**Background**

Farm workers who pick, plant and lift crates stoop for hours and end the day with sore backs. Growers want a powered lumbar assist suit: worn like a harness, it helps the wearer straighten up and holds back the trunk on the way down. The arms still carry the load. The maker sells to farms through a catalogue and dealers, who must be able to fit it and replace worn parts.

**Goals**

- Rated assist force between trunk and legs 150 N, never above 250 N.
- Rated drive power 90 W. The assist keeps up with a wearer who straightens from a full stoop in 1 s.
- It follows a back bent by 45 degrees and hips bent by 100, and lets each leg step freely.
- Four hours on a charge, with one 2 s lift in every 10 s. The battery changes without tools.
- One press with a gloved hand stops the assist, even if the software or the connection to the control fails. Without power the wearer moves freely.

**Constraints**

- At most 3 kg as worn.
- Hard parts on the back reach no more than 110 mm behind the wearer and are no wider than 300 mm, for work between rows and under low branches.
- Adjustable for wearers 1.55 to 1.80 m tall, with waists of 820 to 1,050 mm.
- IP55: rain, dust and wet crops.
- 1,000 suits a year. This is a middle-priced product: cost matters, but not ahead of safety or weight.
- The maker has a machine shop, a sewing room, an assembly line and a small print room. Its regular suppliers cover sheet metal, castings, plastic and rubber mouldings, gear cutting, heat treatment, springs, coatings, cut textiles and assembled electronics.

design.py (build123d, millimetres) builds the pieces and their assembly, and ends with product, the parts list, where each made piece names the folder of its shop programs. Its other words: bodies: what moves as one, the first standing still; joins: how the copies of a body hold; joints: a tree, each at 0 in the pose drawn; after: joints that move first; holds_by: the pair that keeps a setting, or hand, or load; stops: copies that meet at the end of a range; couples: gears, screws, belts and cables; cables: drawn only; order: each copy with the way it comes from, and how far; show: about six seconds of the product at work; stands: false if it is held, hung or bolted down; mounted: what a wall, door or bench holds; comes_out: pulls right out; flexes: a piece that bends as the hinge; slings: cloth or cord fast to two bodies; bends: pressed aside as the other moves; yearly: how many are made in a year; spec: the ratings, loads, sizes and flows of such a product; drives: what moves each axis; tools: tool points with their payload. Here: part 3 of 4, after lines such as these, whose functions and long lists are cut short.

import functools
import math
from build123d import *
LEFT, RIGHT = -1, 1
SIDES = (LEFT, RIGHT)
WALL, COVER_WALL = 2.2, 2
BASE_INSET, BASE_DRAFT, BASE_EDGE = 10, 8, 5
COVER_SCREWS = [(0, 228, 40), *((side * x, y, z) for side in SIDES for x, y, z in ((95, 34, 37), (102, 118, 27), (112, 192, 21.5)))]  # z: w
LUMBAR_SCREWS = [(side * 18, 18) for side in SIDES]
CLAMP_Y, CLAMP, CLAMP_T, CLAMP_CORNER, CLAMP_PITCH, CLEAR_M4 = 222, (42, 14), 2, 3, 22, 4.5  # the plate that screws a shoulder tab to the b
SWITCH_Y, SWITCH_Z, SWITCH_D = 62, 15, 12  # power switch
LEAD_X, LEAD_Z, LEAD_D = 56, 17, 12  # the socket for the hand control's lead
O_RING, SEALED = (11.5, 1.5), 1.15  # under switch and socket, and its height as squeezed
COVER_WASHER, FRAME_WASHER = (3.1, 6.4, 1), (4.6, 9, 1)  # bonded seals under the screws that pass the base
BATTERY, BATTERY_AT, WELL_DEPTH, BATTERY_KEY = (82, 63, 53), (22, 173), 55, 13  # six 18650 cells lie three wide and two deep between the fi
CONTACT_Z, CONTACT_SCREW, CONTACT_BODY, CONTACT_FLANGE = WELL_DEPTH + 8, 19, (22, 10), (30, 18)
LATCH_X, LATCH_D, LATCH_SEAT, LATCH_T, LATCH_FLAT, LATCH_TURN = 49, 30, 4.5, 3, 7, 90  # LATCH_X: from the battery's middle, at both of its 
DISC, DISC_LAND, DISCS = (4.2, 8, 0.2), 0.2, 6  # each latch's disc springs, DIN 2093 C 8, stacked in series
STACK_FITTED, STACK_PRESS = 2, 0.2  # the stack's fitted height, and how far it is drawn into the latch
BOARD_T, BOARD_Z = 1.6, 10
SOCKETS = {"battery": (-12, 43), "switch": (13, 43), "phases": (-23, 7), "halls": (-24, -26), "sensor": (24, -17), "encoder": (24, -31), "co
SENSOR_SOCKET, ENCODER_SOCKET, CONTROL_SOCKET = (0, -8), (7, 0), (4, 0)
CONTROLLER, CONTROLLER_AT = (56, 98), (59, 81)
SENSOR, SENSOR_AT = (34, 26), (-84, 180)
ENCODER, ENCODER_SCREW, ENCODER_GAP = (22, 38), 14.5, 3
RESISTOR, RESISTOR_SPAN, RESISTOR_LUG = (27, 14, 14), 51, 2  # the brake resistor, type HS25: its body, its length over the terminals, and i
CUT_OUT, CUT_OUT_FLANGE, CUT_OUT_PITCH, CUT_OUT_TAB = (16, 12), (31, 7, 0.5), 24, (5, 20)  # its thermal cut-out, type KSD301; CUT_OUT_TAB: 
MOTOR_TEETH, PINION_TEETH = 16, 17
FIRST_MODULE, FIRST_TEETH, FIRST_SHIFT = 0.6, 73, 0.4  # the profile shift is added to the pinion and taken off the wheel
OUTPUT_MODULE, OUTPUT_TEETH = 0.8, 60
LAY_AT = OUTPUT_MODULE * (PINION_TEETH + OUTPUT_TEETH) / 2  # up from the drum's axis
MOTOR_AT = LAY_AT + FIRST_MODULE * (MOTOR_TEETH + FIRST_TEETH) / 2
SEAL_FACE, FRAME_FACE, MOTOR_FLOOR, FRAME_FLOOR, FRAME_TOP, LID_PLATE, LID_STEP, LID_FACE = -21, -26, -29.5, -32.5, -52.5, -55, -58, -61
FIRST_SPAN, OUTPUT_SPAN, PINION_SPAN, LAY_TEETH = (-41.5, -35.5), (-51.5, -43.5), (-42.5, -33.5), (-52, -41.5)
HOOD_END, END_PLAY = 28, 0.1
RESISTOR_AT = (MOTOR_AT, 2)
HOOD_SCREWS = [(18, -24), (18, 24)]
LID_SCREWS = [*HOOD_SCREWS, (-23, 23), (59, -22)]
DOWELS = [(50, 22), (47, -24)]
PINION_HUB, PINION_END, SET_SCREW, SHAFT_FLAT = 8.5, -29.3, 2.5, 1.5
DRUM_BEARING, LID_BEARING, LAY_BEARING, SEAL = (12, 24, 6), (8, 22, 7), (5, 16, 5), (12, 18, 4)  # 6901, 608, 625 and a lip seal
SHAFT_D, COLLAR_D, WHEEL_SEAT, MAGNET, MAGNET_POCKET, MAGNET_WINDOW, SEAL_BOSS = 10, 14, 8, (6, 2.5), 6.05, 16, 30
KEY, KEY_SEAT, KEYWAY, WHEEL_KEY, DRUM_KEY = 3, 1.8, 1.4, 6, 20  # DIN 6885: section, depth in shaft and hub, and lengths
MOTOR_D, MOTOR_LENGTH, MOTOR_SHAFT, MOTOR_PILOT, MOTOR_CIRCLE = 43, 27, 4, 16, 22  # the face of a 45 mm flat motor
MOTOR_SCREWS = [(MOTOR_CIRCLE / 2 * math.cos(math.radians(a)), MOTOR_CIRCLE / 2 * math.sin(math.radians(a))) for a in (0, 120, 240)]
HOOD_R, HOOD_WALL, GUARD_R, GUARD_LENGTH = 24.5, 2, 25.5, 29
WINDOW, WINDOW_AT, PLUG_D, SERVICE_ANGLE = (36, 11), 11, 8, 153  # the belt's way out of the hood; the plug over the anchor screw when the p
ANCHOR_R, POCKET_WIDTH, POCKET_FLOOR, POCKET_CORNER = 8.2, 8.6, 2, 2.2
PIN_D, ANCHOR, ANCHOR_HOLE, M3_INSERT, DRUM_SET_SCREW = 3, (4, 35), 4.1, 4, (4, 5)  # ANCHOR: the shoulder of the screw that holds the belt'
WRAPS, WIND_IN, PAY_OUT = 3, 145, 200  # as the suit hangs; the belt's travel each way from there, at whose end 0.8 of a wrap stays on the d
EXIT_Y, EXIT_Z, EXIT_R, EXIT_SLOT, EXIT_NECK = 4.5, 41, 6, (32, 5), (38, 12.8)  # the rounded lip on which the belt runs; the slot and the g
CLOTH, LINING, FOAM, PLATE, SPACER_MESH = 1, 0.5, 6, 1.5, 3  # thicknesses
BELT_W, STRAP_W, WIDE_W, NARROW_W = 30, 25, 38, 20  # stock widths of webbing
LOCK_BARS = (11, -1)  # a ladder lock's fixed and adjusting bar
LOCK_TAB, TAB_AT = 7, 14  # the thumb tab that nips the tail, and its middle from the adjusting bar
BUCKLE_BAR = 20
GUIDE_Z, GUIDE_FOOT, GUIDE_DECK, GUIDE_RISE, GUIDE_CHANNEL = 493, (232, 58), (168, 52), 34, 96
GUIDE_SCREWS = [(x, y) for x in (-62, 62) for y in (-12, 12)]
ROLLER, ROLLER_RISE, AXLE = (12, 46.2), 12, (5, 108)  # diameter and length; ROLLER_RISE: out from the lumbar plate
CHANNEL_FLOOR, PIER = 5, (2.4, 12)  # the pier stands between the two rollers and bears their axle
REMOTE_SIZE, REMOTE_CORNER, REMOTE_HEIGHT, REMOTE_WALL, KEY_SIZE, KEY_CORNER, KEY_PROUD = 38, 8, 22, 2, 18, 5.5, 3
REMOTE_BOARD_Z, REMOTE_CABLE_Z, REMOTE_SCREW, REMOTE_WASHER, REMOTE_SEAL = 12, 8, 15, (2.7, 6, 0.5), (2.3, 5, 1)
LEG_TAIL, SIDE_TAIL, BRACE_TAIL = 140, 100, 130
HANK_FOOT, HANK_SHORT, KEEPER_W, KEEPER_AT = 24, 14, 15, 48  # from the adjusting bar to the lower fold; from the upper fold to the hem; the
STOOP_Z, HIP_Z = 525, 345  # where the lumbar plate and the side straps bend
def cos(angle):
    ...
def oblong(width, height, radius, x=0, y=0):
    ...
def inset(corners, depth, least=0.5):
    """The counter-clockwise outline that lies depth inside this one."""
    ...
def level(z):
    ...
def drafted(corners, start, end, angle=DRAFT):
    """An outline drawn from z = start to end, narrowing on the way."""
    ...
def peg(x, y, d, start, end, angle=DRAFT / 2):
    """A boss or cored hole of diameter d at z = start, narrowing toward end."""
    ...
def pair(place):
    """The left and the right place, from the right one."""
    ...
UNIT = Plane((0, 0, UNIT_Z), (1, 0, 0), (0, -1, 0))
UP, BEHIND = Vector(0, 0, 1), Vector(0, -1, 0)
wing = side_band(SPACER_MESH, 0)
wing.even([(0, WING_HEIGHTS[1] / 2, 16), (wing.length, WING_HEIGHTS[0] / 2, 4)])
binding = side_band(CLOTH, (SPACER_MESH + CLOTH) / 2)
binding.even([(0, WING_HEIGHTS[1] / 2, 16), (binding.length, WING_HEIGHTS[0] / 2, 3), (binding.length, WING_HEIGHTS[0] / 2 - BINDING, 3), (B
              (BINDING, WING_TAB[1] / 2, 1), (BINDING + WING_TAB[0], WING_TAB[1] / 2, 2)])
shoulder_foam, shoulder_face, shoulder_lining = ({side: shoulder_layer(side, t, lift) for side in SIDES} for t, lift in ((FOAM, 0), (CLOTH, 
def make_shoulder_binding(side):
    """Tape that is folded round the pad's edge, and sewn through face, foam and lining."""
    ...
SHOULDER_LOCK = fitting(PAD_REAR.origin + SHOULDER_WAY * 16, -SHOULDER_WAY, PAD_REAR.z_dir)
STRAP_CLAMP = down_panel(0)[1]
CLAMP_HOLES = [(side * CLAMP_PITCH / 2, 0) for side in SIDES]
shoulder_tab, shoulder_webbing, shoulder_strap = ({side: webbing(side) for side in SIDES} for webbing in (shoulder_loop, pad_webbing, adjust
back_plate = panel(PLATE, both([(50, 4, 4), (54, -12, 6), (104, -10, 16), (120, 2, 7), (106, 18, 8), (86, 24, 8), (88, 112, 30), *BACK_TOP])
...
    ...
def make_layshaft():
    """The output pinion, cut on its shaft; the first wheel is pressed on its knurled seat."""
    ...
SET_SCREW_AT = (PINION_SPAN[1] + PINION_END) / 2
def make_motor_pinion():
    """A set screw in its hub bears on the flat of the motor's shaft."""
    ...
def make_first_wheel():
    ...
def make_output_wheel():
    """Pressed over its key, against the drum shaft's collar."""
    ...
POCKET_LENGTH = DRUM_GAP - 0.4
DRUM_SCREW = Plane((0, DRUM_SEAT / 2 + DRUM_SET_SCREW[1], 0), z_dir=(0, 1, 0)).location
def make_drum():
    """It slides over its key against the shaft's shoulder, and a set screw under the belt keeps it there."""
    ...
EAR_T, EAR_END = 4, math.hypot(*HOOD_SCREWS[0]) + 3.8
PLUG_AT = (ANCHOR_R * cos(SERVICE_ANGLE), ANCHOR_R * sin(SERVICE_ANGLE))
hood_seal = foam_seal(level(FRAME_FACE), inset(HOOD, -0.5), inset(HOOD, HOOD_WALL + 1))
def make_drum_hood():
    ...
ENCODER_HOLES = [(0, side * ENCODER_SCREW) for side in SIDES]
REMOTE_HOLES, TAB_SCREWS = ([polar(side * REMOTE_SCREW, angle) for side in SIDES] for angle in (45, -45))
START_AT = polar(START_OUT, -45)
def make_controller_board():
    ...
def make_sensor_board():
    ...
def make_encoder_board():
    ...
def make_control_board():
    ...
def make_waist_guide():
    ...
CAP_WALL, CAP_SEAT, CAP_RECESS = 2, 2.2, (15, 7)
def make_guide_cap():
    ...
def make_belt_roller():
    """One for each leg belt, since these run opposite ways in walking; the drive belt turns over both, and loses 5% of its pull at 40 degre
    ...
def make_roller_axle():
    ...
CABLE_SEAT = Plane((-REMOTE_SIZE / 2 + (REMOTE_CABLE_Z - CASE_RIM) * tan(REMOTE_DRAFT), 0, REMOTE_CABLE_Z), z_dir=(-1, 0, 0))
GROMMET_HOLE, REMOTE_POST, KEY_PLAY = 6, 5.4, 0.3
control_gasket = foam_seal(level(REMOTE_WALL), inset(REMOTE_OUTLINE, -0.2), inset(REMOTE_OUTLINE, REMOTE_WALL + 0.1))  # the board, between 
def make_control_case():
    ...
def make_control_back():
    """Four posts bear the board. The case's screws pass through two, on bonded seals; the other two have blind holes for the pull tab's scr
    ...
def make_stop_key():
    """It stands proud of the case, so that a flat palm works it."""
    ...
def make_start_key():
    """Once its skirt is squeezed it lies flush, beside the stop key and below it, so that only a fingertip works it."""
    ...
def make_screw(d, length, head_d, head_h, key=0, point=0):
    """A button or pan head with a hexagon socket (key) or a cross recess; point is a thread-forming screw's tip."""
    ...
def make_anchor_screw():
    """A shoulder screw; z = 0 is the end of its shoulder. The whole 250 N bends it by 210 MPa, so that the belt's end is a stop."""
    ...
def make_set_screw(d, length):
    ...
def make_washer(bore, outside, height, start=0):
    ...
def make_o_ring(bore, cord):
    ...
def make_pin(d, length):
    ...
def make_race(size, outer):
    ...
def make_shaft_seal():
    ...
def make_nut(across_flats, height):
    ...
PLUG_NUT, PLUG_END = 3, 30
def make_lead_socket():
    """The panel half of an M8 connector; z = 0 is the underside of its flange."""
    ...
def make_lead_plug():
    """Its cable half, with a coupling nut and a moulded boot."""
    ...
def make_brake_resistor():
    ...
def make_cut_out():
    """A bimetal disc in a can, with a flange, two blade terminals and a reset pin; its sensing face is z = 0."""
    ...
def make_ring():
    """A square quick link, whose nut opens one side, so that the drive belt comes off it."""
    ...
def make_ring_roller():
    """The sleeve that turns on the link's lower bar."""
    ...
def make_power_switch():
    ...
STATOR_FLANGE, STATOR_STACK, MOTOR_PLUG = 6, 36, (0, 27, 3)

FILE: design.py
def make_motor_stator():
    """Flange, pilot, wound stack and the socket for phases and Hall sensors; the mounting face is z = 0."""
    with BuildPart() as stator:
        add(turned([(0, -2), (MOTOR_PILOT - 0.04, -2), (MOTOR_PILOT - 0.04, 0), (MOTOR_D - 1, 0), (MOTOR_D - 1, STATOR_FLANGE), (14, STATOR_FLANGE), (14, STATOR_FLANGE + 3),
                    (STATOR_STACK, STATOR_FLANGE + 3), (STATOR_STACK, MOTOR_LENGTH - 4), (0, MOTOR_LENGTH - 4)]))
        with Locations((0, MOTOR_PLUG[1] - 4, MOTOR_PLUG[2] + 0.5)):
            Box(18, 8, 5)
        with BuildSketch(level(STATOR_FLANGE + 3)):
            with PolarLocations(STATOR_STACK / 2 - 3, 12):
                Rectangle(8, 1.6)
        extrude(amount=MOTOR_LENGTH, mode=Mode.SUBTRACT)
        add([rod(0, 0, MOTOR_SHAFT + 0.06, -2, MOTOR_LENGTH), *(rod(x, y, 3, 0, 5) for x, y in MOTOR_SCREWS)], mode=Mode.SUBTRACT)
    return stator.part


def make_motor_rotor():
    with BuildPart() as rotor:
        add(turned([(0, PINION_SPAN[0] - FRAME_FACE), (MOTOR_SHAFT - 0.02, PINION_SPAN[0] - FRAME_FACE), (MOTOR_SHAFT - 0.02, -2.8), (7, -2.8), (7, -2.1), (MOTOR_SHAFT, -2.1), (MOTOR_SHAFT, MOTOR_LENGTH - 3.9), (9, MOTOR_LENGTH - 3.9), (9, MOTOR_LENGTH - 2),
                    (STATOR_STACK + 0.8, MOTOR_LENGTH - 2), (STATOR_STACK + 0.8, STATOR_FLANGE + 1.5), (MOTOR_D, STATOR_FLANGE + 1.5), (MOTOR_D, MOTOR_LENGTH - 1), (MOTOR_D - 2, MOTOR_LENGTH), (0, MOTOR_LENGTH)]))
        with BuildSketch(level(MOTOR_LENGTH)):
            with PolarLocations(12, 6):
                Circle(3.5)
        extrude(amount=-2, mode=Mode.SUBTRACT)
        with Locations((SHAFT_FLAT, 0, -3.2)):
            Box(2, MOTOR_SHAFT, 20, align=(Align.MIN, Align.CENTER, Align.MAX), mode=Mode.SUBTRACT)
    return rotor.part


BLADES, BLADE_SLOT = [(k * 6, 0) for k in (-1, 0, 1)], (1.3, 7)

def make_battery():
    """Six cells in a sealed case that tapers like its well, with a ledge for each latch, two finger notches, and slots that funnel the blades in; z = 0 is the base's back."""
    top = WELL_DEPTH - SEATED
    with BuildPart() as battery:
        add(drafted(PACK, top - BATTERY[2], top))
        chamfer(battery.faces().sort_by(Axis.Z)[-1].edges(), 1)
        with Locations(*((side * LATCH_X, 0, 0) for side in SIDES)):
            Cylinder(LATCH_D / 2 + 1, 2 * LATCH_SEAT, mode=Mode.SUBTRACT)
        with Locations(*((side * 12, 0, 0) for side in SIDES)):
            Box(14, 26, 15, mode=Mode.SUBTRACT)
        with Locations(*((x, y, top) for x, y in BLADES)):
            Box(*BLADE_SLOT, 11, mode=Mode.SUBTRACT)
        add([drafted(inset(oblong(*BLADE_SLOT, 0, x, y), -0.8), top, top - 0.8, 45) for x, y in BLADES], mode=Mode.SUBTRACT)
    return battery.part


def make_battery_contacts():
    with BuildPart() as contacts:
        with BuildSketch(level(CONTACT_Z)):
            RectangleRounded(2 * CONTACT_SCREW + 7, 10, 2)
            with Locations(*((side * CONTACT_SCREW, 0) for side in SIDES)):
                Circle(1.25, mode=Mode.SUBTRACT)
        extrude(amount=2)
        with BuildSketch(level(WELL_DEPTH + 0.2)):
            RectangleRounded(*CONTACT_BODY, 1)
        extrude(amount=CONTACT_Z - WELL_DEPTH)
        with BuildSketch(level(WELL_DEPTH + WALL + SEATED)):
            RectangleRounded(*CONTACT_FLANGE, 2)
        extrude(amount=2)
        with Locations(*((x, y, WELL_DEPTH + 3) for x, y in BLADES)):
            Box(0.8, 6, 18)
    return contacts.part


LATCH_SHOULDER = LATCH_T + STACK_FITTED


def make_latch_screw():
    with BuildPart() as screw:
        add(turned([(0, -4), (3, -4), (3, 0), (4, 0), (4, LATCH_SHOULDER), (9, LATCH_SHOULDER), (9, LATCH_SHOULDER + 1.2), (8, LATCH_SHOULDER + 1.8), (0, LATCH_SHOULDER + 1.8)]))
        with BuildSketch(level(LATCH_SHOULDER + 1.8)):
            RegularPolygon(1, 6, major_radius=False)
        extrude(amount=-1.5, mode=Mode.SUBTRACT)
    return screw.part


def make_latch_spring():
    """The discs face each other in turn, so that outer edges bear on the latch and on the screw's head."""
    inner, outer, t = DISC[0] / 2, DISC[1] / 2, DISC[2]
    height = (STACK_FITTED + STACK_PRESS) / DISCS
    with BuildPart() as stack:
        with BuildSketch(Plane.XZ):
            with Locations(*((0, LATCH_T - STACK_PRESS + k * height) for k in range(1, DISCS, 2))):
                Polygon((outer, -height), (outer, t - height), (inner + DISC_LAND, 0), (outer, height - t), (outer, height),
                        (outer - DISC_LAND, height), (inner, t), (inner, -t), (outer - DISC_LAND, -height), align=None)
        revolve(axis=Axis.Z)
    return stack.part


def make_grommet():
    return turned([(4, 1.5), (7.4, 1.5), (8, 0.15), (GROMMET_HOLE, 0.15), (GROMMET_HOLE, -REMOTE_WALL - 0.15), (7.4, -REMOTE_WALL - 0.15), (6.4, -REMOTE_WALL - 1.4), (4, -REMOTE_WALL - 1.4)])


def make_hood_plug():
    return turned([(0, 1.5), (10, 1.5), (11, 0), (PLUG_D + 0.4, 0), (PLUG_D + 0.4, -HOOD_WALL), (9.4, -HOOD_WALL), (7.6, -HOOD_WALL - 1.2), (5, -HOOD_WALL - 1.2), (5, 0), (0, 0)])


def make_cap_rivet():
    grip = 2 * CLOTH
    return turned([(0, 1), (6, 1), (8, 0.4), (8, 0), (3, 0), (3, -grip), (8, -grip), (8, -grip - 0.8), (0, -grip - 0.8)])


BAR, RAIL = 3, 2.5


def ladder(width, start, end, bars):
    """Two rails from x = start to end, and round-edged bars between them, for webbing of that width."""
    with BuildPart() as frame:
        with BuildSketch(Plane.XZ):
            with Locations(*((x, 0) for x in bars)):
                RectangleRounded(BAR, BAR, 1.2)
        extrude(amount=width / 2 + 1, both=True)
        with BuildSketch(level(-2.2)):
            with Locations(*(((start + end) / 2, side * (width + RAIL) / 2) for side in SIDES)):
                RectangleRounded(end - start, RAIL, 1)
        extrude(amount=5)
    return frame.part


def thumb_tab(width, x):
    """It nips the webbing's tail on the loaded strand; lifting it lets the strap out."""
    with BuildPart() as tab:
        with BuildSketch(level(-0.5)):
            with Locations((x, 0)):
                RectangleRounded(LOCK_TAB, width + 5, 2)
        extrude(amount=2.7)
    return tab.part


def make_ladder_lock(width):
    with BuildPart() as lock:
        add(ladder(width + 1.5, LOCK_BARS[1] - TAB_AT - 1, LOCK_BARS[0] + 3, LOCK_BARS))
        add(thumb_tab(width, LOCK_BARS[1] - TAB_AT))
    return lock.part


def make_strap_loop(width):
    return ladder(width + 1.5, -LOOP_BAR - 2.5, LOOP_BAR + 2.5, (-LOOP_BAR, LOOP_BAR))


BUCKLE_SPLIT, BUCKLE_BODY = 10, 15.5


def make_buckle_socket(width, button=0):
    """The female half of a release buckle. The legs' has a round release button and a fixed bar; the others have a ladder lock."""
    with BuildPart() as socket:
        with BuildSketch(level(-2.4)):
            with Locations(((BUCKLE_SPLIT - BUCKLE_BODY) / 2, 0)):
                RectangleRounded(BUCKLE_SPLIT + BUCKLE_BODY, width + 4 + 2 * RAIL + 1, 3)
            if not button:
                with Locations(*((-4, side * (width / 2 + 9)) for side in SIDES)):
                    Circle(8, mode=Mode.SUBTRACT)
        extrude(amount=8)
        chamfer(socket.faces().sort_by(Axis.Z)[-1].edges(), 0.8)
        add(ladder(width + 1.5, -BUCKLE_BAR - (3 if button else TAB_AT + 1), -BUCKLE_BODY + 3, (-BUCKLE_BAR,)))
        add(peg((BUCKLE_SPLIT - BUCKLE_BODY) / 2, 0, button, 5.6, 7, 20) if button else thumb_tab(width, -BUCKLE_BAR - TAB_AT))
        with Locations((0, 0, 1.5)):
            Box(2 * BUCKLE_SPLIT + 1, width + 4.2, 4.2, mode=Mode.SUBTRACT)
    return socket.part


def make_buckle_plug(width):
    """The male half, with a ladder lock: an adjusting bar and a thumb tab."""
    with BuildPart() as plug:
        with BuildSketch(level(-2.4)):
            with Locations(((BUCKLE_SPLIT + BUCKLE_BODY) / 2, 0)):
                RectangleRounded(BUCKLE_BODY - BUCKLE_SPLIT, width + 4 + 2 * RAIL + 1, 1.5)
        extrude(amount=7)
        add(ladder(width + 1.5, BUCKLE_BODY - 2, BUCKLE_BAR + TAB_AT + 1, (BUCKLE_BAR,)))
        add(thumb_tab(width, BUCKLE_BAR + TAB_AT))
        with Locations(*((1, k * width / 2, 1.5) for k in (-1, 0, 1))):
            Box(2 * BUCKLE_SPLIT, 4, 4)
    return plug.part


# ---------------------------------------------------------------- cloth, foam, webbing and thin sheet: each is cut flat and laid to its shape
CUT = {
    "Back plate": back_plate, "Back panel": back_panel, "Back pad": back_pad, "Back lining": back_lining, "Upper pad": upper_pad, "Upper lining": upper_lining, "Side band": wing, "Side binding": binding,
    "Hanging loop": hanging_loop, "Chest strap": chest_strap, "Lumbar plate": lumbar_plate,
    "Waist face": waist_face, "Waist foam": waist_foam, "Waist lining": waist_lining, "Waist strap": waist_strap, "Pull tab": pull_tab,
    "Brace gusset": brace_gusset, "Hip pad": hip_pad, "Hip strap": hip_strap, "Belt sleeve": sleeve, "Cross strap": cross_strap,
    "Drive belt": drive_belt, "Leg belt fold": leg_fold, "Leg belt": leg_belt, "Knee pad": knee_pad, "Knee strap": knee_strap, "Knee tab": knee_tab, "Knee yoke": yoke,
    "Buckle strap": buckle_strap, "Knee hanger": knee_hanger, "Side strap": side_strap, "Strap keeper": keeper, "Ring slider": ring_slider, "Gasket": gasket, "Duct seal": duct_seal,
    **{f"{hand} {name}": bands[side] for side, hand in zip(SIDES, ("Left", "Right")) for name, bands in (
        ("shoulder foam", shoulder_foam), ("shoulder face", shoulder_face), ("shoulder lining", shoulder_lining), ("shoulder strap", shoulder_strap),
        ("upper brace", upper_brace), ("lower brace", lower_brace), ("hip panel", hip_panel), ("shoulder tab", shoulder_tab), ("shoulder webbing", shoulder_webbing))},
    "Neck seal": neck_seal, "Hood seal": hood_seal, "Contact seal": contact_seal, "Battery pad": battery_pad, "Control gasket": control_gasket,
}


@functools.cache
def make_cut(name):
    return CUT[name].build()


def laid(name, *places):
    """Copies of a cut piece: as its band lies, or within each of these frames."""
    return [place * CUT[name].place * make_cut(name) for place in places or [Location()]]


def both_sides(name):
    return [place * make_cut(name) for place in pair(CUT[name].place)]


# ---------------------------------------------------------------- assembly
BOX, WAIST_GUIDE, CONTROL = UNIT.location, GUIDE.location, REMOTE.location
LAY, MOTOR = GEARS * Pos(LAY_AT, 0, 0), GEARS * Pos(MOTOR_AT, 0, 0)
LATCHES = [BOX * place for place in LATCH_SEATS]
ROLLERS = [WAIST_GUIDE * Pos(side * (GUIDE_CHANNEL + PIER[0]) / 4, 0, ROLLER_RISE) * Rot(0, side * 90, 0) for side in SIDES]
RING_ROLLER_AT = Plane((0, RING.origin.Y, FOLD_Z), z_dir=(1, 0, 0)).location
RESISTOR_PLACE, CUT_OUT_PLACE = (GEARS * Pos(*at) * FLIP * Rot(0, 0, 90) for at in ((*RESISTOR_AT, LID_STEP), (LAY_AT, 0, LID_FACE)))
ENCODER_PLACE = GEARS * Pos(0, 0, LID_FACE - ENCODER_GAP - BOARD_T) * Rot(0, 0, 90)
DRUM_BEARING_AT, LID_BEARING_AT = GEARS * Pos(0, 0, FRAME_FLOOR), GEARS * Pos(0, 0, FRAME_TOP - LID_BEARING[2])
LAY_BEARINGS = [LAY * Pos(0, 0, z) for z in (FRAME_FLOOR, FRAME_TOP - LAY_BEARING[2])]
PANEL_SEATS = [BOX * Pos(x, y, -2 * PLATE) * FLIP for x, y in LUMBAR_SCREWS]
CLAMPS = pair(STRAP_CLAMP.location)

if __name__ == "__main__":
    button_m3x8, button_m3x10, button_m4x10 = make_screw(3, 8, 5.7, 1.65, 2), make_screw(3, 10, 5.7, 1.65, 2), make_screw(4, 10, 7.6, 2.2, 2.5)
    forming = make_screw(2.9, 9.5, 5.5, 2.4, point=2.3)
    assembly = Compound(children=[
        BOX * make_base(),  # Base-1
        BOX * make_cover(),  # Cover-1
        *laid("Gasket", BOX),  # Gasket
        BOX * Plane.XZ.location * make_belt_guide(),  # Belt guide-1
        *laid("Duct seal", BOX * Plane.XZ.location),  # Duct seal
        *laid("Neck seal", BOX * Plane.XZ.location),  # Neck seal
        *[BOX * Pos(x, y, z - WALL) * FLIP * make_washer(*COVER_WASHER) for x, y, z in COVER_SCREWS],  # Cover washer
        *[BOX * Pos(x, y, z - WALL - COVER_WASHER[2]) * FLIP * forming for x, y, z in COVER_SCREWS],  # Cover screw
        *[BOX * Pos(x, y, 0) * FLIP * make_washer(4, 5, 6, -6) for x, y in PANEL_SCREWS],  # Panel insert
        *[place * make_washer(4.3, 9, 0.8) for place in PANEL_SEATS],  # Panel washer
        *[place * Pos(0, 0, 0.8) * button_m4x10 for place in PANEL_SEATS],  # Panel screw
        *[place * make_strap_clamp() for place in CLAMPS],  # Strap clamp
        *[place * Pos(x, y, CLAMP_T) * make_screw(4, 12, 7.6, 2.2, 2.5) for place in CLAMPS for x, y in CLAMP_HOLES],  # Clamp screw
        GEARS * make_gear_frame(),  # Gear frame-1
        GEARS * make_gear_lid(),  # Gear lid-1
        *[BOX * Pos(x, y, FRAME_Z - WALL) * FLIP * make_washer(*FRAME_WASHER) for x, y in FRAME_SCREWS],  # Frame washer
        *[BOX * Pos(x, y, FRAME_Z - WALL - FRAME_WASHER[2]) * FLIP * button_m4x10 for x, y in FRAME_SCREWS],  # Frame screw
        *[GEARS * Pos(x, y, LID_PLATE) * FLIP * button_m3x8 for x, y in LID_SCREWS],  # Lid screw
        *[GEARS * Pos(x, y, FRAME_TOP + DOWEL_DEPTH - 8) * make_pin(PIN_D, 8) for x, y in DOWELS],  # Dowel
        DRUM_BEARING_AT * make_race(DRUM_BEARING, True),  # Drum bearing outer-1
        DRUM_BEARING_AT * make_race(DRUM_BEARING, False),  # Drum bearing inner-1
        LID_BEARING_AT * make_race(LID_BEARING, True),  # Lid bearing outer-1
        LID_BEARING_AT * make_race(LID_BEARING, False),  # Lid bearing inner-1
        *[place * make_race(LAY_BEARING, True) for place in LAY_BEARINGS],  # Layshaft bearing outer
        *[place * make_race(LAY_BEARING, False) for place in LAY_BEARINGS],  # Layshaft bearing inner
        GEARS * Pos(0, 0, SEAL_FACE) * FLIP * make_shaft_seal(),  # Shaft seal-1
        MOTOR * Pos(0, 0, FRAME_FACE) * make_motor_stator(),  # Motor stator-1
        MOTOR * Pos(0, 0, FRAME_FACE) * make_motor_rotor(),  # Motor rotor-1
        *[MOTOR * Pos(x, y, MOTOR_FLOOR) * FLIP * button_m3x8 for x, y in MOTOR_SCREWS],  # Motor screw
        MOTOR * make_motor_pinion(),  # Motor pinion-1
        MOTOR * Pos(SHAFT_FLAT + 3, 0, SET_SCREW_AT) * Rot(0, 90, 0) * make_set_screw(SET_SCREW, 3),  # Set screw-1
        LAY * make_layshaft(),  # Layshaft-1
        LAY * Rot(0, 0, 180) * make_first_wheel(),  # First wheel-1
        SPOOL * KEY_SIDE * make_output_wheel(),  # Output wheel-1
        SPOOL * key_place(KEYS[0][0]) * make_key(WHEEL_KEY),  # Wheel key-1
        SPOOL * make_drum_shaft(),  # Drum shaft-1
        GEARS * Pos(0, 0, LID_FACE) * make_washer(0, *MAGNET),  # Encoder magnet-1
        SPOOL * make_drum(),  # Drum-1
        SPOOL * key_place(KEYS[1][0]) * make_key(DRUM_KEY),  # Drum key-1
        SPOOL * DRUM_SCREW * make_set_screw(*DRUM_SET_SCREW),  # Drum screw-1
        SPOOL * Pos(ANCHOR_R, 0, -POCKET_LENGTH / 2) * make_anchor_screw(),  # Anchor screw-1
        GEARS * make_drum_hood(),  # Drum hood-1
        *laid("Hood seal", GEARS),  # Hood seal
        GEARS * Pos(*PLUG_AT, HOOD_END) * make_hood_plug(),  # Hood plug-1
        *[GEARS * Pos(x, y, FRAME_FACE + EAR_T) * button_m3x10 for x, y in HOOD_SCREWS],  # Hood screw
        ENCODER_PLACE * make_encoder_board(),  # Encoder board-1
        *[ENCODER_PLACE * Pos(x, y, BOARD_T) * make_washer(2.7, 5, ENCODER_GAP) for x, y in ENCODER_HOLES],  # Encoder spacer
        *[ENCODER_PLACE * Pos(x, y, 0) * FLIP * make_screw(2.5, 10, 5, 2.1) for x, y in ENCODER_HOLES],  # Encoder screw
        BOX * Pos(*CONTROLLER_AT, BOARD_Z) * make_controller_board(),  # Controller board-1
        BOX * Pos(*SENSOR_AT, BOARD_Z) * make_sensor_board(),  # Sensor board-1
        *[BOX * Pos(x, y, BOARD_Z + BOARD_T) * make_screw(2.9, 8, 5.5, 2.4, point=2.3) for x, y in BOARD_SCREWS],  # Board screw
        RESISTOR_PLACE * make_brake_resistor(),  # Brake resistor-1
        CUT_OUT_PLACE * make_cut_out(),  # Thermal cut-out-1
        *[GEARS * Pos(x, y, z) * FLIP * make_screw(2.5, 6, 5, 2.1) for screws, z in ((RESISTOR_SCREWS, LID_STEP - RESISTOR_LUG), (CUT_OUT_SCREWS, LID_FACE - CUT_OUT_FLANGE[2])) for x, y in screws],  # Resistor screw
        BOX * Pos(*BATTERY_AT) * make_battery(),  # Battery-1
        BOX * Pos(*BATTERY_AT) * make_battery_contacts(),  # Battery contacts-1
        *laid("Contact seal", BOX),  # Contact seal
        *[BOX * Pos(x, y, CONTACT_Z + 2) * make_screw(2.2, 6.5, 4.2, 1.8, point=1.8) for x, y in CONTACT_SCREWS],  # Contact screw
        *laid("Battery pad", BOX * Pos(*BATTERY_AT)),  # Battery pad
        *[place * make_battery_latch() for place in LATCHES],  # Battery latch
        *[place * make_washer(3, M3_INSERT, 4, -4) for place in LATCHES],  # Latch insert
        *[place * make_latch_spring() for place in LATCHES],  # Latch spring
        *[place * make_latch_screw() for place in LATCHES],  # Latch screw
        *[BOX * wall.offset(SEALED / 2).location * make_o_ring(*O_RING) for wall in (SWITCH_SEAT, LEAD_SEAT)],  # O-ring
        BOX * SWITCH_SEAT.offset(SEALED).location * make_power_switch(),  # Power switch-1
        BOX * SWITCH_SEAT.offset(-WALL * cos(BASE_DRAFT) - 2.5).location * make_nut(14, 2.5),  # Switch nut-1
        BOX * LEAD_SEAT.offset(SEALED).location * make_lead_socket(),  # Lead socket-1
        BOX * LEAD_SEAT.offset(-WALL * cos(BASE_DRAFT) - 2.5).location * make_nut(14, 2.5),  # Socket nut-1
        BOX * LEAD_SEAT.offset(SEALED).location * make_lead_plug(),  # Lead plug-1
        *laid("Back plate"),  # Back plate
        *laid("Back panel"),  # Back panel
        *laid("Back pad"),  # Back pad
        *laid("Back lining"),  # Back lining
        *laid("Upper pad"),  # Upper pad
        *laid("Upper lining"),  # Upper lining
        *both_sides("Side band"),  # Side band
        *both_sides("Side binding"),  # Side binding
        *laid("Left shoulder foam"),  # Left shoulder foam
        *laid("Right shoulder foam"),  # Right shoulder foam
        *laid("Left shoulder face"),  # Left shoulder face
        *laid("Right shoulder face"),  # Right shoulder face
        *laid("Left shoulder lining"),  # Left shoulder lining
        *laid("Right shoulder lining"),  # Right shoulder lining
        make_shoulder_binding(LEFT),  # Left shoulder binding-1
        make_shoulder_binding(RIGHT),  # Right shoulder binding-1
        *laid("Left shoulder webbing"),  # Left shoulder webbing
        *laid("Right shoulder webbing"),  # Right shoulder webbing
        *laid("Left shoulder strap"),  # Left shoulder strap
        *laid("Right shoulder strap"),  # Right shoulder strap
        *laid("Left shoulder tab"),  # Left shoulder tab
        *laid("Right shoulder tab"),  # Right shoulder tab
        *[place * make_ladder_lock(WIDE_W) for place in pair(SHOULDER_LOCK.location)],  # Shoulder lock
        *laid("Hanging loop"),  # Hanging loop
        *both_sides("Chest strap"),  # Chest strap
        CHEST_BUCKLE.location * make_buckle_socket(NARROW_W),  # Chest buckle socket-1
        CHEST_BUCKLE.location * make_buckle_plug(NARROW_W),  # Chest buckle plug-1
        *laid("Left upper brace"),  # Left upper brace
        *laid("Right upper brace"),  # Right upper brace
        *[place * make_ladder_lock(STRAP_W) for place in pair(BRACE_LOCK.location)],  # Brace lock
        *laid("Left lower brace"),  # Left lower brace
        *laid("Right lower brace"),  # Right lower brace
        *both_sides("Brace gusset"),  # Brace gusset
        *laid("Lumbar plate"),  # Lumbar plate
        *laid("Waist face"),  # Waist face
        *laid("Waist foam"),  # Waist foam
        *laid("Waist lining"),  # Waist lining
        *both_sides("Waist strap"),  # Waist strap
        WAIST_BUCKLE.location * make_buckle_socket(WIDE_W),  # Waist buckle socket-1
        WAIST_BUCKLE.location * make_buckle_plug(WIDE_W),  # Waist buckle plug-1
        *both_sides("Pull tab"),  # Pull tab
        WAIST_GUIDE * make_waist_guide(),  # Waist guide-1
        WAIST_GUIDE * Pos(0, 0, GUIDE_RISE) * make_guide_cap(),  # Guide cap-1
        *[place * make_belt_roller() for place in ROLLERS],  # Belt roller
        WAIST_GUIDE * Pos(0, 0, ROLLER_RISE) * Rot(0, 90, 0) * make_roller_axle(),  # Roller axle-1
        *[WAIST_GUIDE * Pos(x, y, GUIDE_RISE + CAP_SEAT) * forming for x, y in GUIDE_SCREWS],  # Cap screw

        *[WAIST_GUIDE * Pos(x, y, -PLATE) * FLIP * make_screw(3.5, 13, 6.6, 2.9, point=2.8) for x, y in GUIDE_SCREWS],  # Guide screw
        CONTROL * make_control_back(),  # Control back-1
        CONTROL * make_control_case(),  # Control case-1
        CONTROL * Pos(0, 0, REMOTE_BOARD_Z) * make_control_board(),  # Control board-1
        *laid("Control gasket", CONTROL),  # Control gasket
        CONTROL * make_stop_key(),  # Stop key-1
        CONTROL * Pos(*START_AT) * make_start_key(),  # Start key-1
        CONTROL * CABLE_SEAT.location * make_grommet(),  # Grommet-1
        CONTROL * CABLE_SEAT.offset(-REMOTE_WALL - 1.4).location * FLIP * make_washer(4, 7.5, 3),  # Cable stop-1
        *[CONTROL * Pos(x, y) * FLIP * make_washer(*REMOTE_SEAL) for x, y in REMOTE_HOLES],  # Control seal
        *[CONTROL * Pos(x, y, -REMOTE_SEAL[2]) * FLIP * make_screw(2.2, 19, 4.2, 1.8, point=1.8) for x, y in REMOTE_HOLES],  # Control screw
        *[CONTROL * Pos(x, y, -CLOTH) * FLIP * make_washer(*REMOTE_WASHER) for x, y in TAB_SCREWS],  # Control washer
        *[CONTROL * Pos(x, y, -CLOTH - REMOTE_WASHER[2]) * FLIP * make_screw(2.2, 9.5, 4.2, 1.8, point=1.8) for x, y in TAB_SCREWS],  # Tab screw
        *laid("Left hip panel"),  # Left hip panel
        *laid("Right hip panel"),  # Right hip panel
        *both_sides("Hip pad"),  # Hip pad
        *laid("Hip strap"),  # Hip strap
        *both_sides("Belt sleeve"),  # Belt sleeve
        *laid("Cross strap"),  # Cross strap
        *[Plane((side * RIVET.X, CROSS_Y - CLOTH, RIVET.Z), z_dir=BEHIND).location * make_cap_rivet() for side in SIDES],  # Cap rivet
        *laid("Drive belt"),  # Drive belt
        RING.location * make_ring(),  # Ring-1
        RING_ROLLER_AT * make_ring_roller(),  # Ring roller-1
        *laid("Ring slider"),  # Ring slider
        *laid("Leg belt fold"),  # Leg belt fold
        *both_sides("Leg belt"),  # Leg belt
        *[place * make_buckle_plug(STRAP_W) for place in pair(LEG_BUCKLE.location)],  # Leg buckle plug
        *[place * make_buckle_socket(STRAP_W, 17) for place in pair(LEG_BUCKLE.location)],  # Leg buckle socket
        *both_sides("Buckle strap"),  # Buckle strap
        *laid("Knee yoke", *KNEES),  # Knee yoke
        *laid("Knee pad", *KNEES),  # Knee pad
        *laid("Knee strap", *KNEE_STRAPS),  # Knee strap
        *laid("Knee tab", *KNEE_STRAPS),  # Knee tab
        *[place * KNEE_LOOP.location * make_strap_loop(WIDE_W) for place in KNEE_STRAPS],  # Knee loop
        *both_sides("Knee hanger"),  # Knee hanger
        *[place * make_ladder_lock(STRAP_W) for place in pair(SIDE_LOCK.location)],  # Side lock
        *both_sides("Side strap"),  # Side strap
        *laid("Strap keeper", *keepers(LEG_BUCKLE, BUCKLE_BAR + LEG_TAIL - KEEPER_AT), *keepers(SIDE_LOCK, LOCK_BARS[1] - SIDE_TAIL + KEEPER_AT)),  # Strap keeper
    ])


# ---------------------------------------------------------------- product
BLUE, BLACK_CLOTH, DARK_CLOTH, WEBBING, BLACK = "#1f4b70 plastic", "#17181b fabric", "#26282c fabric", "#1c1d22 fabric", "#1b1c1e plastic"


def folder(name):
    return name.lower().replace(" ", "_")


def made(material, finish, *names, **more):
    return {name: {"folder": folder(name), "material": material, "finish": finish, **more} for name in names}


def bought(what, *names, **more):
    return {name: {"bought": what, **more} for name in names}


def acetal(what, *names):
    return bought(what, *names, material="acetal (POM)", finish=BLACK)


def hands(*names):
    return [f"{hand} {name}" for name in names for hand in ("Left", "Right")]


def copies(name, count):
    return [f"{name}-{k + 1}" for k in range(count)]


def thread(male, d, pitch, start, end):
    return {"male": male, "d": d, "pitch": pitch, "from": list(start), "to": list(end)}


def spot(place, *point):
    return list((place * Pos(*point)).position)


def lead(d, *points, finish="black rubber"):
    """A cable through points (body, place in the suit)."""
    places = [Vector(place) for _, place in points]
    steps = [(b - a).normalized() for a, b in zip(places, places[1:])]
    ways = [steps[0], *((a + b).normalized() for a, b in zip(steps, steps[1:])), steps[-1]]
    return {"d": d, "finish": finish, "through": [[body, list(place), list(way)] for (body, _), place, way in zip(points, places, ways)]}


def boxed(*points):
    return [("trunk", spot(BOX, *point)) for point in points]


def put(way, travel, *names):
    return {"put": list(names), "from": list(way), "travel": travel}


def threaded(*names, how="threaded"):
    return [{"put": [name], "in_place": how} for name in names]


def first(name):
    return {"put": [name]}


def sealed(name, travel):
    """The steps that drive these screws, each with its captive washer."""
    return [put(Y, travel, f"@{name.lower()} screw {k + 1}") for k in range(SEALED_SCREWS[name])]


def plugged(name, height):
    """The last two points of a cable that comes down onto a socket of the controller."""
    x, y = (a + b for a, b in zip(CONTROLLER_AT, SOCKETS[name]))
    return (x, y, BOARD_Z + BOARD_T + height + 12), (x, y, BOARD_Z + BOARD_T + height)


X, Y, Z = Vector(1, 0, 0), Vector(0, 1, 0), Vector(0, 0, 1)
HANDS = [(side, hand, k + 1) for k, (side, hand) in enumerate(zip(SIDES, ("Left", "Right")))]
KNEE_COPIES = {k: (2 * k - 1, 2 * k) for _, _, k in HANDS}
DRUM_AT = spot(GEARS, 0, 0, 0)
PAYOUT = math.radians(ROLL_R)  # mm of belt for a degree of the drum; the roll's radius falls from 17.5 to 13.6 mm, and this is near the mean
BELT_AT = spot(WAIST_GUIDE, 0, 0, ROLLER_RISE + (ROLLER[0] + CLOTH) / 2)
HIP_AT = [SIDE_BEND.X, SIDE_BEND.Y, HIP_Z]
MOTOR_NAME = "brushless flat motor 45 mm, 18 V 90 W, 0.18 N m, 4800 rpm, wound to reach 6600 rpm with 0.15 N m for a second, with 3.3 V Hall sensors and thermistor"  # full speed until the battery is empty
KEY_WAY, SEALED_SCREWS = -Plane(SPOOL).x_dir, {"Cover": len(COVER_SCREWS), "Frame": 4, "Panel": 2}

product = {
    "name": "Powered lumbar assist suit",
    "yearly": 1000,
    "pieces": {
        **made("PC-ABS", BLUE, "Base", "Cover"),
        **made("PC-ABS", BLACK, "Drum hood", "Control back", "Control case"),
        **made("PA6", "#303236 plastic", "Waist guide", "Guide cap"),
        **made("acetal (POM)", BLACK, "Belt guide", "Battery latch", "Belt roller"),
        **made("silicone", "light grey rubber", "Stop key"),
        **made("silicone", "black rubber", "Start key"),
        **made("aluminium 6061-T6", "aluminium", "Gear frame", "Gear lid", "Drum"),
        **made("aluminium 5052-H32", "aluminium", "Strap clamp"),
        **made("steel C45", "steel", "First wheel"),  # all gears run in lithium grease, NLGI 2
        **made("case-hardening steel 16MnCr5", "steel", "Motor pinion", "Layshaft", "Output wheel"),
        **made("stainless steel 303", "stainless steel", "Drum shaft", "Roller axle"),  # the axle is hard drawn rod
        **made("FR4", "green", "Controller board", "Sensor board", "Encoder board", "Control board"),
        **made("PP", "#193c5a plastic", "Back plate", flexible=True),
        **made("PP", "#2c2e31 plastic", "Lumbar plate", "Ring slider", flexible=True),
        **made("foam", "black foam", "Gasket", "Duct seal", "Neck seal", "Hood seal", "Contact seal", "Battery pad", "Control gasket", "Back pad", "Upper pad", "Waist foam", *hands("shoulder foam")),
        **made("fabric", "#77797b fabric", "Side band"),
        **made("fabric", DARK_CLOTH, "Belt sleeve", "Hip pad", "Pull tab", "Brace gusset", *hands("hip panel", "shoulder face")),
        **made("fabric", BLACK_CLOTH, "Back panel", "Back lining", "Upper lining", "Side binding", "Hanging loop", "Waist face", "Waist lining", "Hip strap", "Knee pad", "Knee hanger", *hands("shoulder lining")),
        **made("fabric", WEBBING, "Drive belt", "Leg belt fold", "Leg belt", "Cross strap", "Chest strap", "Waist strap", "Buckle strap", "Side strap", "Knee tab", "Knee yoke", "Strap keeper",
               *hands("shoulder webbing", "shoulder strap", "upper brace", "lower brace", "shoulder tab")),
        **made("fabric", WEBBING, "Knee strap"),
        **bought(MOTOR_NAME, "Motor stator", finish="aluminium", grams=95, threads=[thread(False, 3, 0.5, (x, y, 0), (x, y, 5)) for x, y in MOTOR_SCREWS]),
        **bought(MOTOR_NAME, "Motor rotor", finish="blackened steel", grams=55),
        **bought("lithium-ion battery pack 21.6 V 50 Wh, 10 A, with protection and thermistor", "Battery", finish=BLACK, grams=340),  # charged outside the suit
        **bought("sealed battery blade connector, 3 way, 15 A", "Battery contacts", finish=BLACK, grams=6),
        **bought("sealed latching push switch 12 mm, 36 V 10 A", "Power switch", finish="stainless steel", grams=8, threads=[thread(True, SWITCH_D, 0.75, (0, 0, 0), (0, 0, -9))]),
        **bought("panel nut M12x0.75", "Switch nut", "Socket nut", finish="stainless steel", grams=1, threads=[thread(False, SWITCH_D, 0.75, (0, 0, 0), (0, 0, 2.5))]),
        **bought("M8 panel socket, 5 way, keyed, IP67, with an M12x0.75 fixing thread", "Lead socket", finish="stainless steel", grams=7,
                 threads=[thread(True, LEAD_D, 0.75, (0, 0, 0), (0, 0, -8)), thread(True, 8, 1, (0, 0, 2), (0, 0, 9))]),
        **bought("M8 moulded cable plug, 5 way, keyed, IP67", "Lead plug", finish=BLACK, grams=6, threads=[thread(False, 8, 1, (0, 0, PLUG_NUT), (0, 0, 9))]),
        **bought("aluminium-housed wirewound resistor HS25, 6.8 ohm 25 W", "Brake resistor", finish="aluminium", grams=13),  # it and its cut-out are bedded in heat-sink paste
        **bought("bimetal thermal cut-out KSD301, opens at 90 C, reset by hand, 10 A", "Thermal cut-out", finish=BLACK, grams=6),
        **bought("square quick link 4 mm with a roller on one bar, stainless, working load 1500 N", "Ring", "Ring roller", material="stainless steel 316", finish="stainless steel"),
        **bought("woven polyester binding tape 20 x 0.5, by the metre", *hands("shoulder binding"), material="fabric", finish=BLACK_CLOTH),
        **bought("rubber cable grommet 4 x 6", "Grommet", material="rubber", finish="black rubber"),
        **bought("rubber blanking grommet for an 8 mm hole", "Hood plug", material="rubber EPDM", finish="black rubber"),
        **bought("crimp stop sleeve for 4 mm cable, 7.5 x 3", "Cable stop", material="aluminium 1050-H14", finish="aluminium"),  # takes the cable's pull behind the grommet
        **bought("BEARING 6901", "Drum bearing outer", "Drum bearing inner"),
        **bought("BEARING 608", "Lid bearing outer", "Lid bearing inner"),
        **bought("BEARING 625", "Layshaft bearing outer", "Layshaft bearing inner"),
        **bought("radial shaft seal 12 x 18 x 4 NBR", "Shaft seal", material="rubber NBR", finish="black rubber"),
        **bought("MAGNET 6x2.5", "Encoder magnet"),  # magnetised across its diameter
        **bought("ISO2338 3x8", "Dowel"),
        **bought("parallel key DIN 6885 A 3 x 3 x 6", "Wheel key", material="steel C45", finish="steel"),
        **bought("parallel key DIN 6885 A 3 x 3 x 20, stainless", "Drum key", material="stainless steel 316", finish="stainless steel"),
        # Every machine screw has a patch of thread lock
        **bought("shoulder screw M3, shoulder 4 x 35, A2-70", "Anchor screw", material="stainless steel 304", finish="stainless steel", threads=[thread(True, 3, 0.5, (0, 0, 0), (0, 0, -4))]),
        **bought("ISO4026 M4x5", "Drum screw", finish="stainless steel"),
        **bought("ISO7380 M4x12", "Clamp screw", finish="stainless steel"),
        **bought("ISO7380 M3x8", "Motor screw", "Lid screw"),
        **bought("ISO7380 M3x10", "Hood screw"),
        **bought("ISO7380 M4x10", "Frame screw", "Panel screw", finish="stainless steel"),
        **bought("ISO7045 M2.5x10", "Encoder screw"),
        **bought("ISO7045 M2.5x6", "Resistor screw"),
        **bought("TAPPING 2.9x9.5", "Cover screw", "Cap screw", material="stainless steel 304", finish="blackened steel"),
        **bought("TAPPING 2.9x8", "Board screw"),
        **bought("TAPPING 2.2x6.5", "Contact screw"),
        **bought("TAPPING 2.2x19", "Control screw", finish="stainless steel"),
        **bought("TAPPING 2.2x9.5", "Tab screw", finish="stainless steel"),
        **bought("TAPPING 3.5x13", "Guide screw", finish="stainless steel"),
        **bought("ISO7089 M4", "Panel washer", finish="stainless steel"),
        **bought("ISO7089 M2.5", "Control washer", finish="stainless steel"),
        **bought("bonded seal 2.3 x 5 x 1, stainless with NBR lip", "Control seal", material="stainless steel 304", finish="stainless steel"),
        **bought("bonded seal 3.1 x 6.4 x 1, stainless with NBR lip", "Cover washer", material="stainless steel 304", finish="stainless steel"),
        **bought("bonded seal 4.6 x 9 x 1, stainless with NBR lip", "Frame washer", material="stainless steel 304", finish="stainless steel"),
        **bought("INSERT M4x6", "Panel insert"),
        **bought("INSERT M3x4", "Latch insert"),
        **bought("disc spring washers DIN 2093 C 8, 4.2 x 8 x 0.2, a stack of six in series, free height 2.7, 30 N at 2", "Latch spring", material="stainless spring steel 301", finish="stainless steel", flexible=True),
        **bought("ORING 11.5x1.5", "O-ring", material="rubber NBR"),
        **bought("ISO4026 M2.5x3", "Set screw"),
        **bought("shoulder screw M3, shoulder 4 x 5", "Latch screw", material="stainless steel 304", finish="stainless steel", threads=[thread(True, 3, 0.5, (0, 0, 0), (0, 0, -4))]),
        **bought("nylon spacer 2.7 x 5 x 3", "Encoder spacer", material="PA6", finish="white plastic"),
        **bought("double cap rivet 8 mm", "Cap rivet", material="brass C260", finish="blackened steel"),
        **acetal("ladder lock for 38 mm webbing", "Shoulder lock"),
        **acetal("ladder lock for 25 mm webbing", "Brace lock", "Side lock"),
        **acetal("rectangular loop for 38 mm webbing", "Knee loop"),
        **acetal("dual-adjusting side-release buckle for 20 mm webbing", "Chest buckle socket", "Chest buckle plug"),
        **acetal("dual-adjusting side-release buckle for 38 mm webbing", "Waist buckle socket", "Waist buckle plug"),
        **acetal("adjusting push-button buckle for 25 mm webbing", "Leg buckle socket", "Leg buckle plug"),
    },
    "bodies": {
        "waist": ["Waist face-1"],
        "trunk": ["Base-1", "Cover-1", "Gasket-1", "Belt guide-1", "Duct seal-1", "Neck seal-1", "Hood seal-1", "Hood plug-1", "Contact seal-1", "Gear frame-1", "Gear lid-1", "Shaft seal-1", "Motor stator-1", "Drum hood-1", "Encoder board-1", "Controller board-1", "Sensor board-1",
                  "Drum bearing outer-1", "Lid bearing outer-1", "Brake resistor-1", "Thermal cut-out-1", "Battery contacts-1", "Battery pad-1", "Power switch-1", "Switch nut-1", "Lead socket-1", "Socket nut-1", "Lead plug-1", "Drive belt-1",
                  "Back plate-1", "Back panel-1", "Back pad-1", "Back lining-1", "Upper pad-1", "Upper lining-1", "Hanging loop-1", "Chest buckle socket-1", "Chest buckle plug-1",
                  *copies("Cover screw", len(COVER_SCREWS)), *copies("Cover washer", len(COVER_SCREWS)), *copies("Board screw", len(BOARD_SCREWS)), *copies("Motor screw", 3), *copies("Panel insert", len(PANEL_SCREWS)),
                  *(copy for name in ("Clamp screw", "Frame screw", "Frame washer", "Lid screw", "Resistor screw") for copy in copies(name, 4)),
                  *(copy for name in ("Dowel", "Layshaft bearing outer", "Hood screw", "Encoder spacer", "Encoder screw", "Contact screw", "O-ring", "Latch insert", "Latch spring", "Latch screw",
                                      "Panel washer", "Panel screw", "Strap clamp", "Side band", "Side binding", "Shoulder lock", "Chest strap", "Brace lock") for copy in copies(name, 2)),
                  *(f"{name}-1" for name in hands("shoulder foam", "shoulder face", "shoulder lining", "shoulder binding", "shoulder webbing", "shoulder strap", "shoulder tab", "upper brace"))],
        "drum": ["Drum shaft-1", "Output wheel-1", "Wheel key-1", "Encoder magnet-1", "Drum-1", "Drum key-1", "Drum screw-1", "Anchor screw-1", "Drum bearing inner-1", "Lid bearing inner-1"],
        "layshaft": ["Layshaft-1", "First wheel-1", *copies("Layshaft bearing inner", 2)],
        "rotor": ["Motor rotor-1", "Motor pinion-1", "Set screw-1"],
        **{f"{hand.lower()} latch": [f"Battery latch-{k}"] for _, hand, k in HANDS},
        "battery": ["Battery-1"],
        **{f"{hand.lower()} roller": [f"Belt roller-{k}"] for _, hand, k in HANDS},
        "ring": ["Ring-1", "Ring slider-1", "Leg belt fold-1", *copies("Leg belt", 2), *copies("Strap keeper", 2)],
        "ring roller": ["Ring roller-1"],
        **{f"{hand.lower()} leg": [*(f"{name}-{k}" for name in ("Leg buckle socket", "Leg buckle plug", "Buckle strap", "Knee pad", "Knee yoke", "Knee hanger", "Side lock")),
                                   *(f"{name}-{n}" for name in ("Knee strap", "Knee tab", "Knee loop") for n in KNEE_COPIES[k])] for _, hand, k in HANDS},
    },
    "joins": [
        *([insert, "Base-1", "press"] for insert in (*copies("Panel insert", len(PANEL_SCREWS)), *copies("Latch insert", 2))),  # knurled, and set with heat
        ["Battery pad-1", "Base-1", "glue"], ["Control gasket-1", "Control back-1", "glue"],
        ["Gasket-1", "Base-1", "glue"], ["Contact seal-1", "Base-1", "glue"], ["Duct seal-1", "Drum hood-1", "glue"], ["Neck seal-1", "Cover-1", "glue"], ["Hood seal-1", "Gear frame-1", "glue"],
        *([ring, "Gear frame-1", "press"] for ring in ("Drum bearing outer-1", "Layshaft bearing outer-1")), *([ring, "Gear lid-1", "press"] for ring in ("Lid bearing outer-1", "Layshaft bearing outer-2")),
        *([f"{name} bearing inner-1", "Drum shaft-1", "press"] for name in ("Drum", "Lid")), *([ring, "Layshaft-1", "press"] for ring in copies("Layshaft bearing inner", 2)),  # js5 journals, a light push fit
        *([copy, "Gear frame-1", "press"] for copy in ("Shaft seal-1", *copies("Dowel", 2))),
        ["First wheel-1", "Layshaft-1", "press"], ["Encoder magnet-1", "Drum shaft-1", "glue"],
        ["Output wheel-1", "Drum shaft-1", "press"],
        ["Back panel-1", "Back plate-1", "sew"], ["Back pad-1", "Back panel-1", "glue"], ["Back lining-1", "Back pad-1", "glue"], ["Upper pad-1", "Back panel-1", "glue"], ["Upper lining-1", "Upper pad-1", "glue"],
        ["Lumbar plate-1", "Waist face-1", "sew"], ["Waist foam-1", "Waist face-1", "glue"], ["Waist lining-1", "Waist foam-1", "glue"],
        *(join for _, hand, k in HANDS for join in (
            [f"Side binding-{k}", "Back panel-1", "sew"], [f"Side binding-{k}", f"Side band-{k}", "sew"],
            [f"{hand} shoulder face-1", f"{hand} shoulder foam-1", "glue"], [f"{hand} shoulder lining-1", f"{hand} shoulder foam-1", "glue"],
            [f"{hand} shoulder tab-1", "Back panel-1", "sew"], [f"{hand} shoulder webbing-1", f"{hand} shoulder face-1", "sew"],
            *([copy, f"{hand} shoulder binding-1", "sew"] for copy in (f"{hand} shoulder face-1", f"{hand} shoulder lining-1", "Hanging loop-1")),
            *([copy, f"{hand} shoulder webbing-1", "sew"] for copy in (f"{hand} shoulder strap-1", f"Chest strap-{k}", f"{hand} upper brace-1")),
            [f"Strap keeper-{k}", f"Leg belt-{k}", "sew"], [f"Strap keeper-{k + 2}", f"Side strap-{k}", "sew"], [f"{hand} lower brace-1", f"Brace gusset-{k}", "sew"],
            *([f"{name}-{k}", "Waist face-1", "sew"] for name in ("Brace gusset", "Waist strap", "Pull tab", "Hip pad")),
            [f"{hand} hip panel-1", "Waist face-1", "sew"], ["Leg belt fold-1", f"Leg belt-{k}", "sew"], [f"Belt sleeve-{k}", f"{hand} hip panel-1", "sew"], [f"{hand} hip panel-1", "Hip strap-1", "sew"],
            [f"Hip pad-{k}", "Hip strap-1", "sew"], [f"Belt sleeve-{k}", "Cross strap-1", "sew"], [f"Side strap-{k}", f"Hip pad-{k}", "sew"],
            [f"Buckle strap-{k}", f"Knee yoke-{k}", "sew"], [f"Knee yoke-{k}", f"Knee pad-{k}", "sew"],
            [f"Knee hanger-{k}", f"Knee pad-{k}", "sew"],
            *([f"{name}-{n}", f"Knee pad-{k}", "sew"] for n in KNEE_COPIES[k] for name in ("Knee strap", "Knee tab")))),
    ],
    # Stoop and hips are the wearer's own joints, moved and held by the body; the harness bends over its length
    "joints": [
        {"name": "stoop", "type": "hinge", "on": "waist", "moves": "trunk", "at": [0, 1.5 * PLATE, STOOP_Z], "axis": [-1, 0, 0], "range": [-10, 50], "flexes": "Lumbar plate-1", "holds_by": "load"},
        {"name": "drum", "type": "hinge", "on": "trunk", "moves": "drum", "at": DRUM_AT, "axis": [1, 0, 0], "range": [-math.floor(WIND_IN / PAYOUT), math.floor(PAY_OUT / PAYOUT)]},
        {"name": "layshaft", "type": "hinge", "on": "trunk", "moves": "layshaft", "at": spot(LAY, 0, 0, FRAME_FLOOR), "axis": [1, 0, 0]},
        {"name": "rotor", "type": "hinge", "on": "trunk", "moves": "rotor", "at": spot(MOTOR, 0, 0, FRAME_FACE), "axis": [1, 0, 0]},
        {"name": "belt", "type": "cord", "on": "waist", "moves": "ring", "at": BELT_AT, "axis": [0, 0, -1], "range": [-WIND_IN, PAY_OUT]},
        *({"name": f"{hand.lower()} hip", "type": "hinge", "on": "waist", "moves": f"{hand.lower()} leg", "at": [side * HIP_AT[0], *HIP_AT[1:]], "axis": [1, 0, 0], "range": [-20, 110],
           "flexes": f"Side strap-{k}", "holds_by": "load"} for side, hand, k in HANDS),
        *({"name": f"{hand.lower()} roller", "type": "hinge", "on": "waist", "moves": f"{hand.lower()} roller", "at": spot(place, 0, 0, 0), "axis": [1, 0, 0]} for (_, hand, _), place in zip(HANDS, ROLLERS)),
        {"name": "ring roller", "type": "hinge", "on": "ring", "moves": "ring roller", "at": spot(RING_ROLLER_AT, 0, 0, 0), "axis": [1, 0, 0]},
        *({"name": f"{hand.lower()} latch", "type": "hinge", "on": "trunk", "moves": f"{hand.lower()} latch", "at": spot(place, 0, 0, 0), "axis": [0, 1, 0], "range": [0, LATCH_TURN],
           "holds_by": [f"Battery latch-{k}", "Base-1"]} for (_, hand, k), place in zip(HANDS, LATCHES)),
        {"name": "battery", "type": "slide", "on": "trunk", "moves": "battery", "at": spot(BOX, *BATTERY_AT, WELL_DEPTH / 2), "axis": [0, 1, 0], "range": [0, 70],
         "after": {"left latch": LATCH_TURN, "right latch": LATCH_TURN}, "comes_out": True},
    ],
    "stops": [{"joint": f"{hand.lower()} latch", "at": end, "between": [f"Battery latch-{k}", "Base-1"]} for _, hand, k in HANDS for end in (0, LATCH_TURN)],
    "couples": [
        {"follows": "layshaft", "drive": "drum", "ratio": -OUTPUT_TEETH / PINION_TEETH, "between": ["Layshaft-1", "Output wheel-1"]},
        {"follows": "rotor", "drive": "layshaft", "ratio": -FIRST_TEETH / MOTOR_TEETH, "between": ["Motor pinion-1", "First wheel-1"]},
        {"follows": "belt", "drive": "drum", "ratio": PAYOUT, "drum": "Drum-1"},
    ],
    # 0.18 N m (0.27 peak) and 4800 rpm through 16.1:1 at 92%: on the full roll 152 N of belt pull and 0.55 m/s, 229 N at the peak; 167 N as the suit hangs, 154 N after lip and rollers.
    # The controller holds the pull to 250 N, and allows 2.85 N m at the drum near upright, so that 150 N passes the waist. At each start it takes up the slack gently against the wearer, and counts the drum's turns from there.
    # On the upright wearer the leg belts are let out until the ring stands 40 mm under the shell; a deep stoop then draws it 210 mm down, or 304 mm with back and hips bent to the full, through the waist guide and onto the hip panels.
    # The ring is too big for the belt's slot: just past its range it meets the belt guide, and the pull closes inside the drive unit, with none on the lumbar plate. A take-up that ends there gives no assist.
    "drives": [{"joint": "drum", "by": ["Motor stator-1", "Motor rotor-1"], "rated": 2.66, "peak": 4, "speed": 1785, "brake": False}],
    "slings": [["Drive belt-1", "trunk", "ring"], *([f"Leg belt-{k}", "ring", f"{hand.lower()} leg"] for _, hand, k in HANDS), *([f"{hand} lower brace-1", "waist", "trunk"] for _, hand, _ in HANDS)],
    "bends": [*(["Drive belt-1", name] for name in ("Drum-1", "Drum key-1", "Drum screw-1", "Anchor screw-1", "Guide cap-1")),
              *([belt, name] for belt in ("Drive belt-1", "Leg belt fold-1", *copies("Leg belt", 2)) for name in (*copies("Belt roller", 2), "Waist guide-1"))],
    # Supply: the battery, 21.6 V (25.2 V full), 10 A, through the controller's 10 A fuse, the power switch and an ideal diode, so that nothing flows back into the cells.
    # The battery's socket, J1, is a JST NV of 5 mm pitch; those of switch and motor, J2 and J3, are JST VH of 3.96, so that the battery's plug fits no other socket.
    # Rails on the controller: motor bus 21.6 V, 6.2 A (9.3 A at the peak); gate drive and brake chopper 12 V, 20 mA; logic, sensors and hand control 3.3 V, 60 mA.
    # Stop key: normally closed, in series with 1 kohm on the control board, J7; a window comparator on the controller looks for that resistance. Any press, a broken or shorted lead or a reset clears a flip-flop that shuts all three gate drivers down, and the drum runs free; pressing it again does nothing.
    # Start key: normally open, J7. Its press alone sets the flip-flop, 2 s after the stop key is let go at the soonest. The processor can clear the flip-flop and read it, but not set or hold it. The lamp shows that the drive is on.
    # Motor: six-MOSFET bridge, J3, phase cable. A shunt under each phase reads 22 A either way, so that the pull is measured and limited in lowering too; the processor's comparators trip at 16.5 A.
    # What the stooping wearer generates, 100 W at full pull and speed and under 5 W in the mean, lifts the bus behind the diode; above 27 V a comparator switches in the brake resistor, J9, 4 A. The windings are never shorted.
    # The resistor is screwed to the gear lid, and a stoop's 47 J warm the gearbox by 0.2 K. The cut-out beside it lies in its lead, and stays open once it trips; the processor reads the branch, and stops if it is open or stuck on.
    # Hall sensors and winding thermistor: J4. Tilt sensor: I2C, J5. Drum encoder: I2C, J6. There is no holding brake or fan.
    # A lift lasts 2 s in 10, so that the mean draw is about 12 W and a charge lasts 4 hours. The motor's heat goes into the gear frame; its thermistor lowers the current.
    "cables": [
        lead(4, *boxed((BATTERY_AT[0], BATTERY_AT[1] - 3, CONTACT_Z + 4), (26, 156, 67), (38, 138, 65), (46, 127, 52), *plugged("battery", 14))),  # battery, 2 x 1 mm2 and thermistor
        lead(3.5, ("trunk", spot(BOX * SWITCH_SEAT.location, 0, 0, SEALED - 22)), *boxed((-85, 67, 19), (-83, 82, 20), (-86, 102, 26), (-84, 121, 42), (-68, 131, 60), (-34, 131, 68), (4, 130, 67), (26, 124, 66), (58, 120, 58), *plugged("switch", 11))),  # power switch, 2 x 1 mm2
        lead(1.8, ("trunk", spot(CUT_OUT_PLACE, CUT_OUT_TAB[0], 0, CUT_OUT_TAB[1])), *boxed((-88, 80, 31), (-90, 74, 42), (-82, 67, 57), (-66, 68, 65), (-40, 65, 67), (10, 59, 66), (36, 43, 54), *plugged("resistor", 10))),  # bus to the cut-out, 0.5 mm2
        lead(1.8, ("trunk", spot(CUT_OUT_PLACE, -CUT_OUT_TAB[0], 0, CUT_OUT_TAB[1])), *boxed((-86, 90, 42), (-84, 102, 53), (-74, 110, 60)), ("trunk", spot(RESISTOR_PLACE, -RESISTOR_SPAN / 2, 0, RESISTOR[2] / 2))),  # cut-out to brake resistor
        lead(1.8, ("trunk", spot(RESISTOR_PLACE, RESISTOR_SPAN / 2, 0, RESISTOR[2] / 2)), *boxed((-73, 110, 13), (-77, 103, 26), (-76, 96, 48), (-68, 80, 61), (-58, 73, 66), (-40, 68, 67), (10, 61, 66), (36, 45, 54), *plugged("resistor", 10))),  # brake resistor to the chopper
        lead(4, *boxed((-22, 107, 61), (-17, 106, 69), (-2, 104, 68), (16, 99, 60), (31, 91, 48), *plugged("phases", 11))),  # motor phases, 3 x 0.75 mm2
        lead(3, *boxed((-22, 116, 61), (-17, 116, 69), (0, 114, 68), (22, 106, 65), (36, 84, 58), (36, 61, 45), *plugged("halls", 6))),  # Hall sensors
        lead(3, *boxed((SENSOR_AT[0], SENSOR_AT[1] + SENSOR_SOCKET[1], BOARD_Z + BOARD_T + 6), (SENSOR_AT[0], SENSOR_AT[1] + SENSOR_SOCKET[1], 30), (-66, 160, 52), (-34, 142, 69), (14, 118, 73), (62, 86, 58), (80, 68, 43), *plugged("sensor", 6))),  # tilt sensor
        lead(3, *(("trunk", spot(ENCODER_PLACE, *ENCODER_SOCKET, z)) for z in (-6, -10)), *boxed((-83, 60, 44), (-80, 77, 52), (-72, 89, 64), (-48, 90, 69), (0, 82, 68), (56, 62, 57), (78, 52, 43), *plugged("encoder", 6))),  # drum encoder
        lead(3, *boxed((LEAD_X, CONTROLLER_AT[1] + SOCKETS["control"][1] - 6, 14.5)), ("trunk", spot(BOX * LEAD_SEAT.location, 0, 0, SEALED - 11))),  # controller to the lead's socket
        lead(4, *(("trunk", spot(BOX * LEAD_SEAT.location, 0, 0, SEALED + PLUG_END + z)) for z in (0, 8)), ("trunk", [68, -13, 600]), ("waist", [88, -20, 555]),
             ("waist", [116, -26, 500]), ("waist", [140, -22, 462]), ("waist", [163, -7, 450]), *(("waist", spot(CONTROL * CABLE_SEAT.location, 0, 0, z)) for z in (8, -4)), ("waist", spot(CONTROL, CONTROL_SOCKET[0] - 7, 0, REMOTE_BOARD_Z - 2.8))),  # hand control
        lead(CLOTH, ("drum", spot(BOX, *LEAVE)), *boxed((0, EXIT_Y, EXIT_Z - CLOTH / 2)), ("waist", BELT_AT), ("ring", [*BELT_AT[:2], FOLD_Z]), finish=WEBBING),
    ],
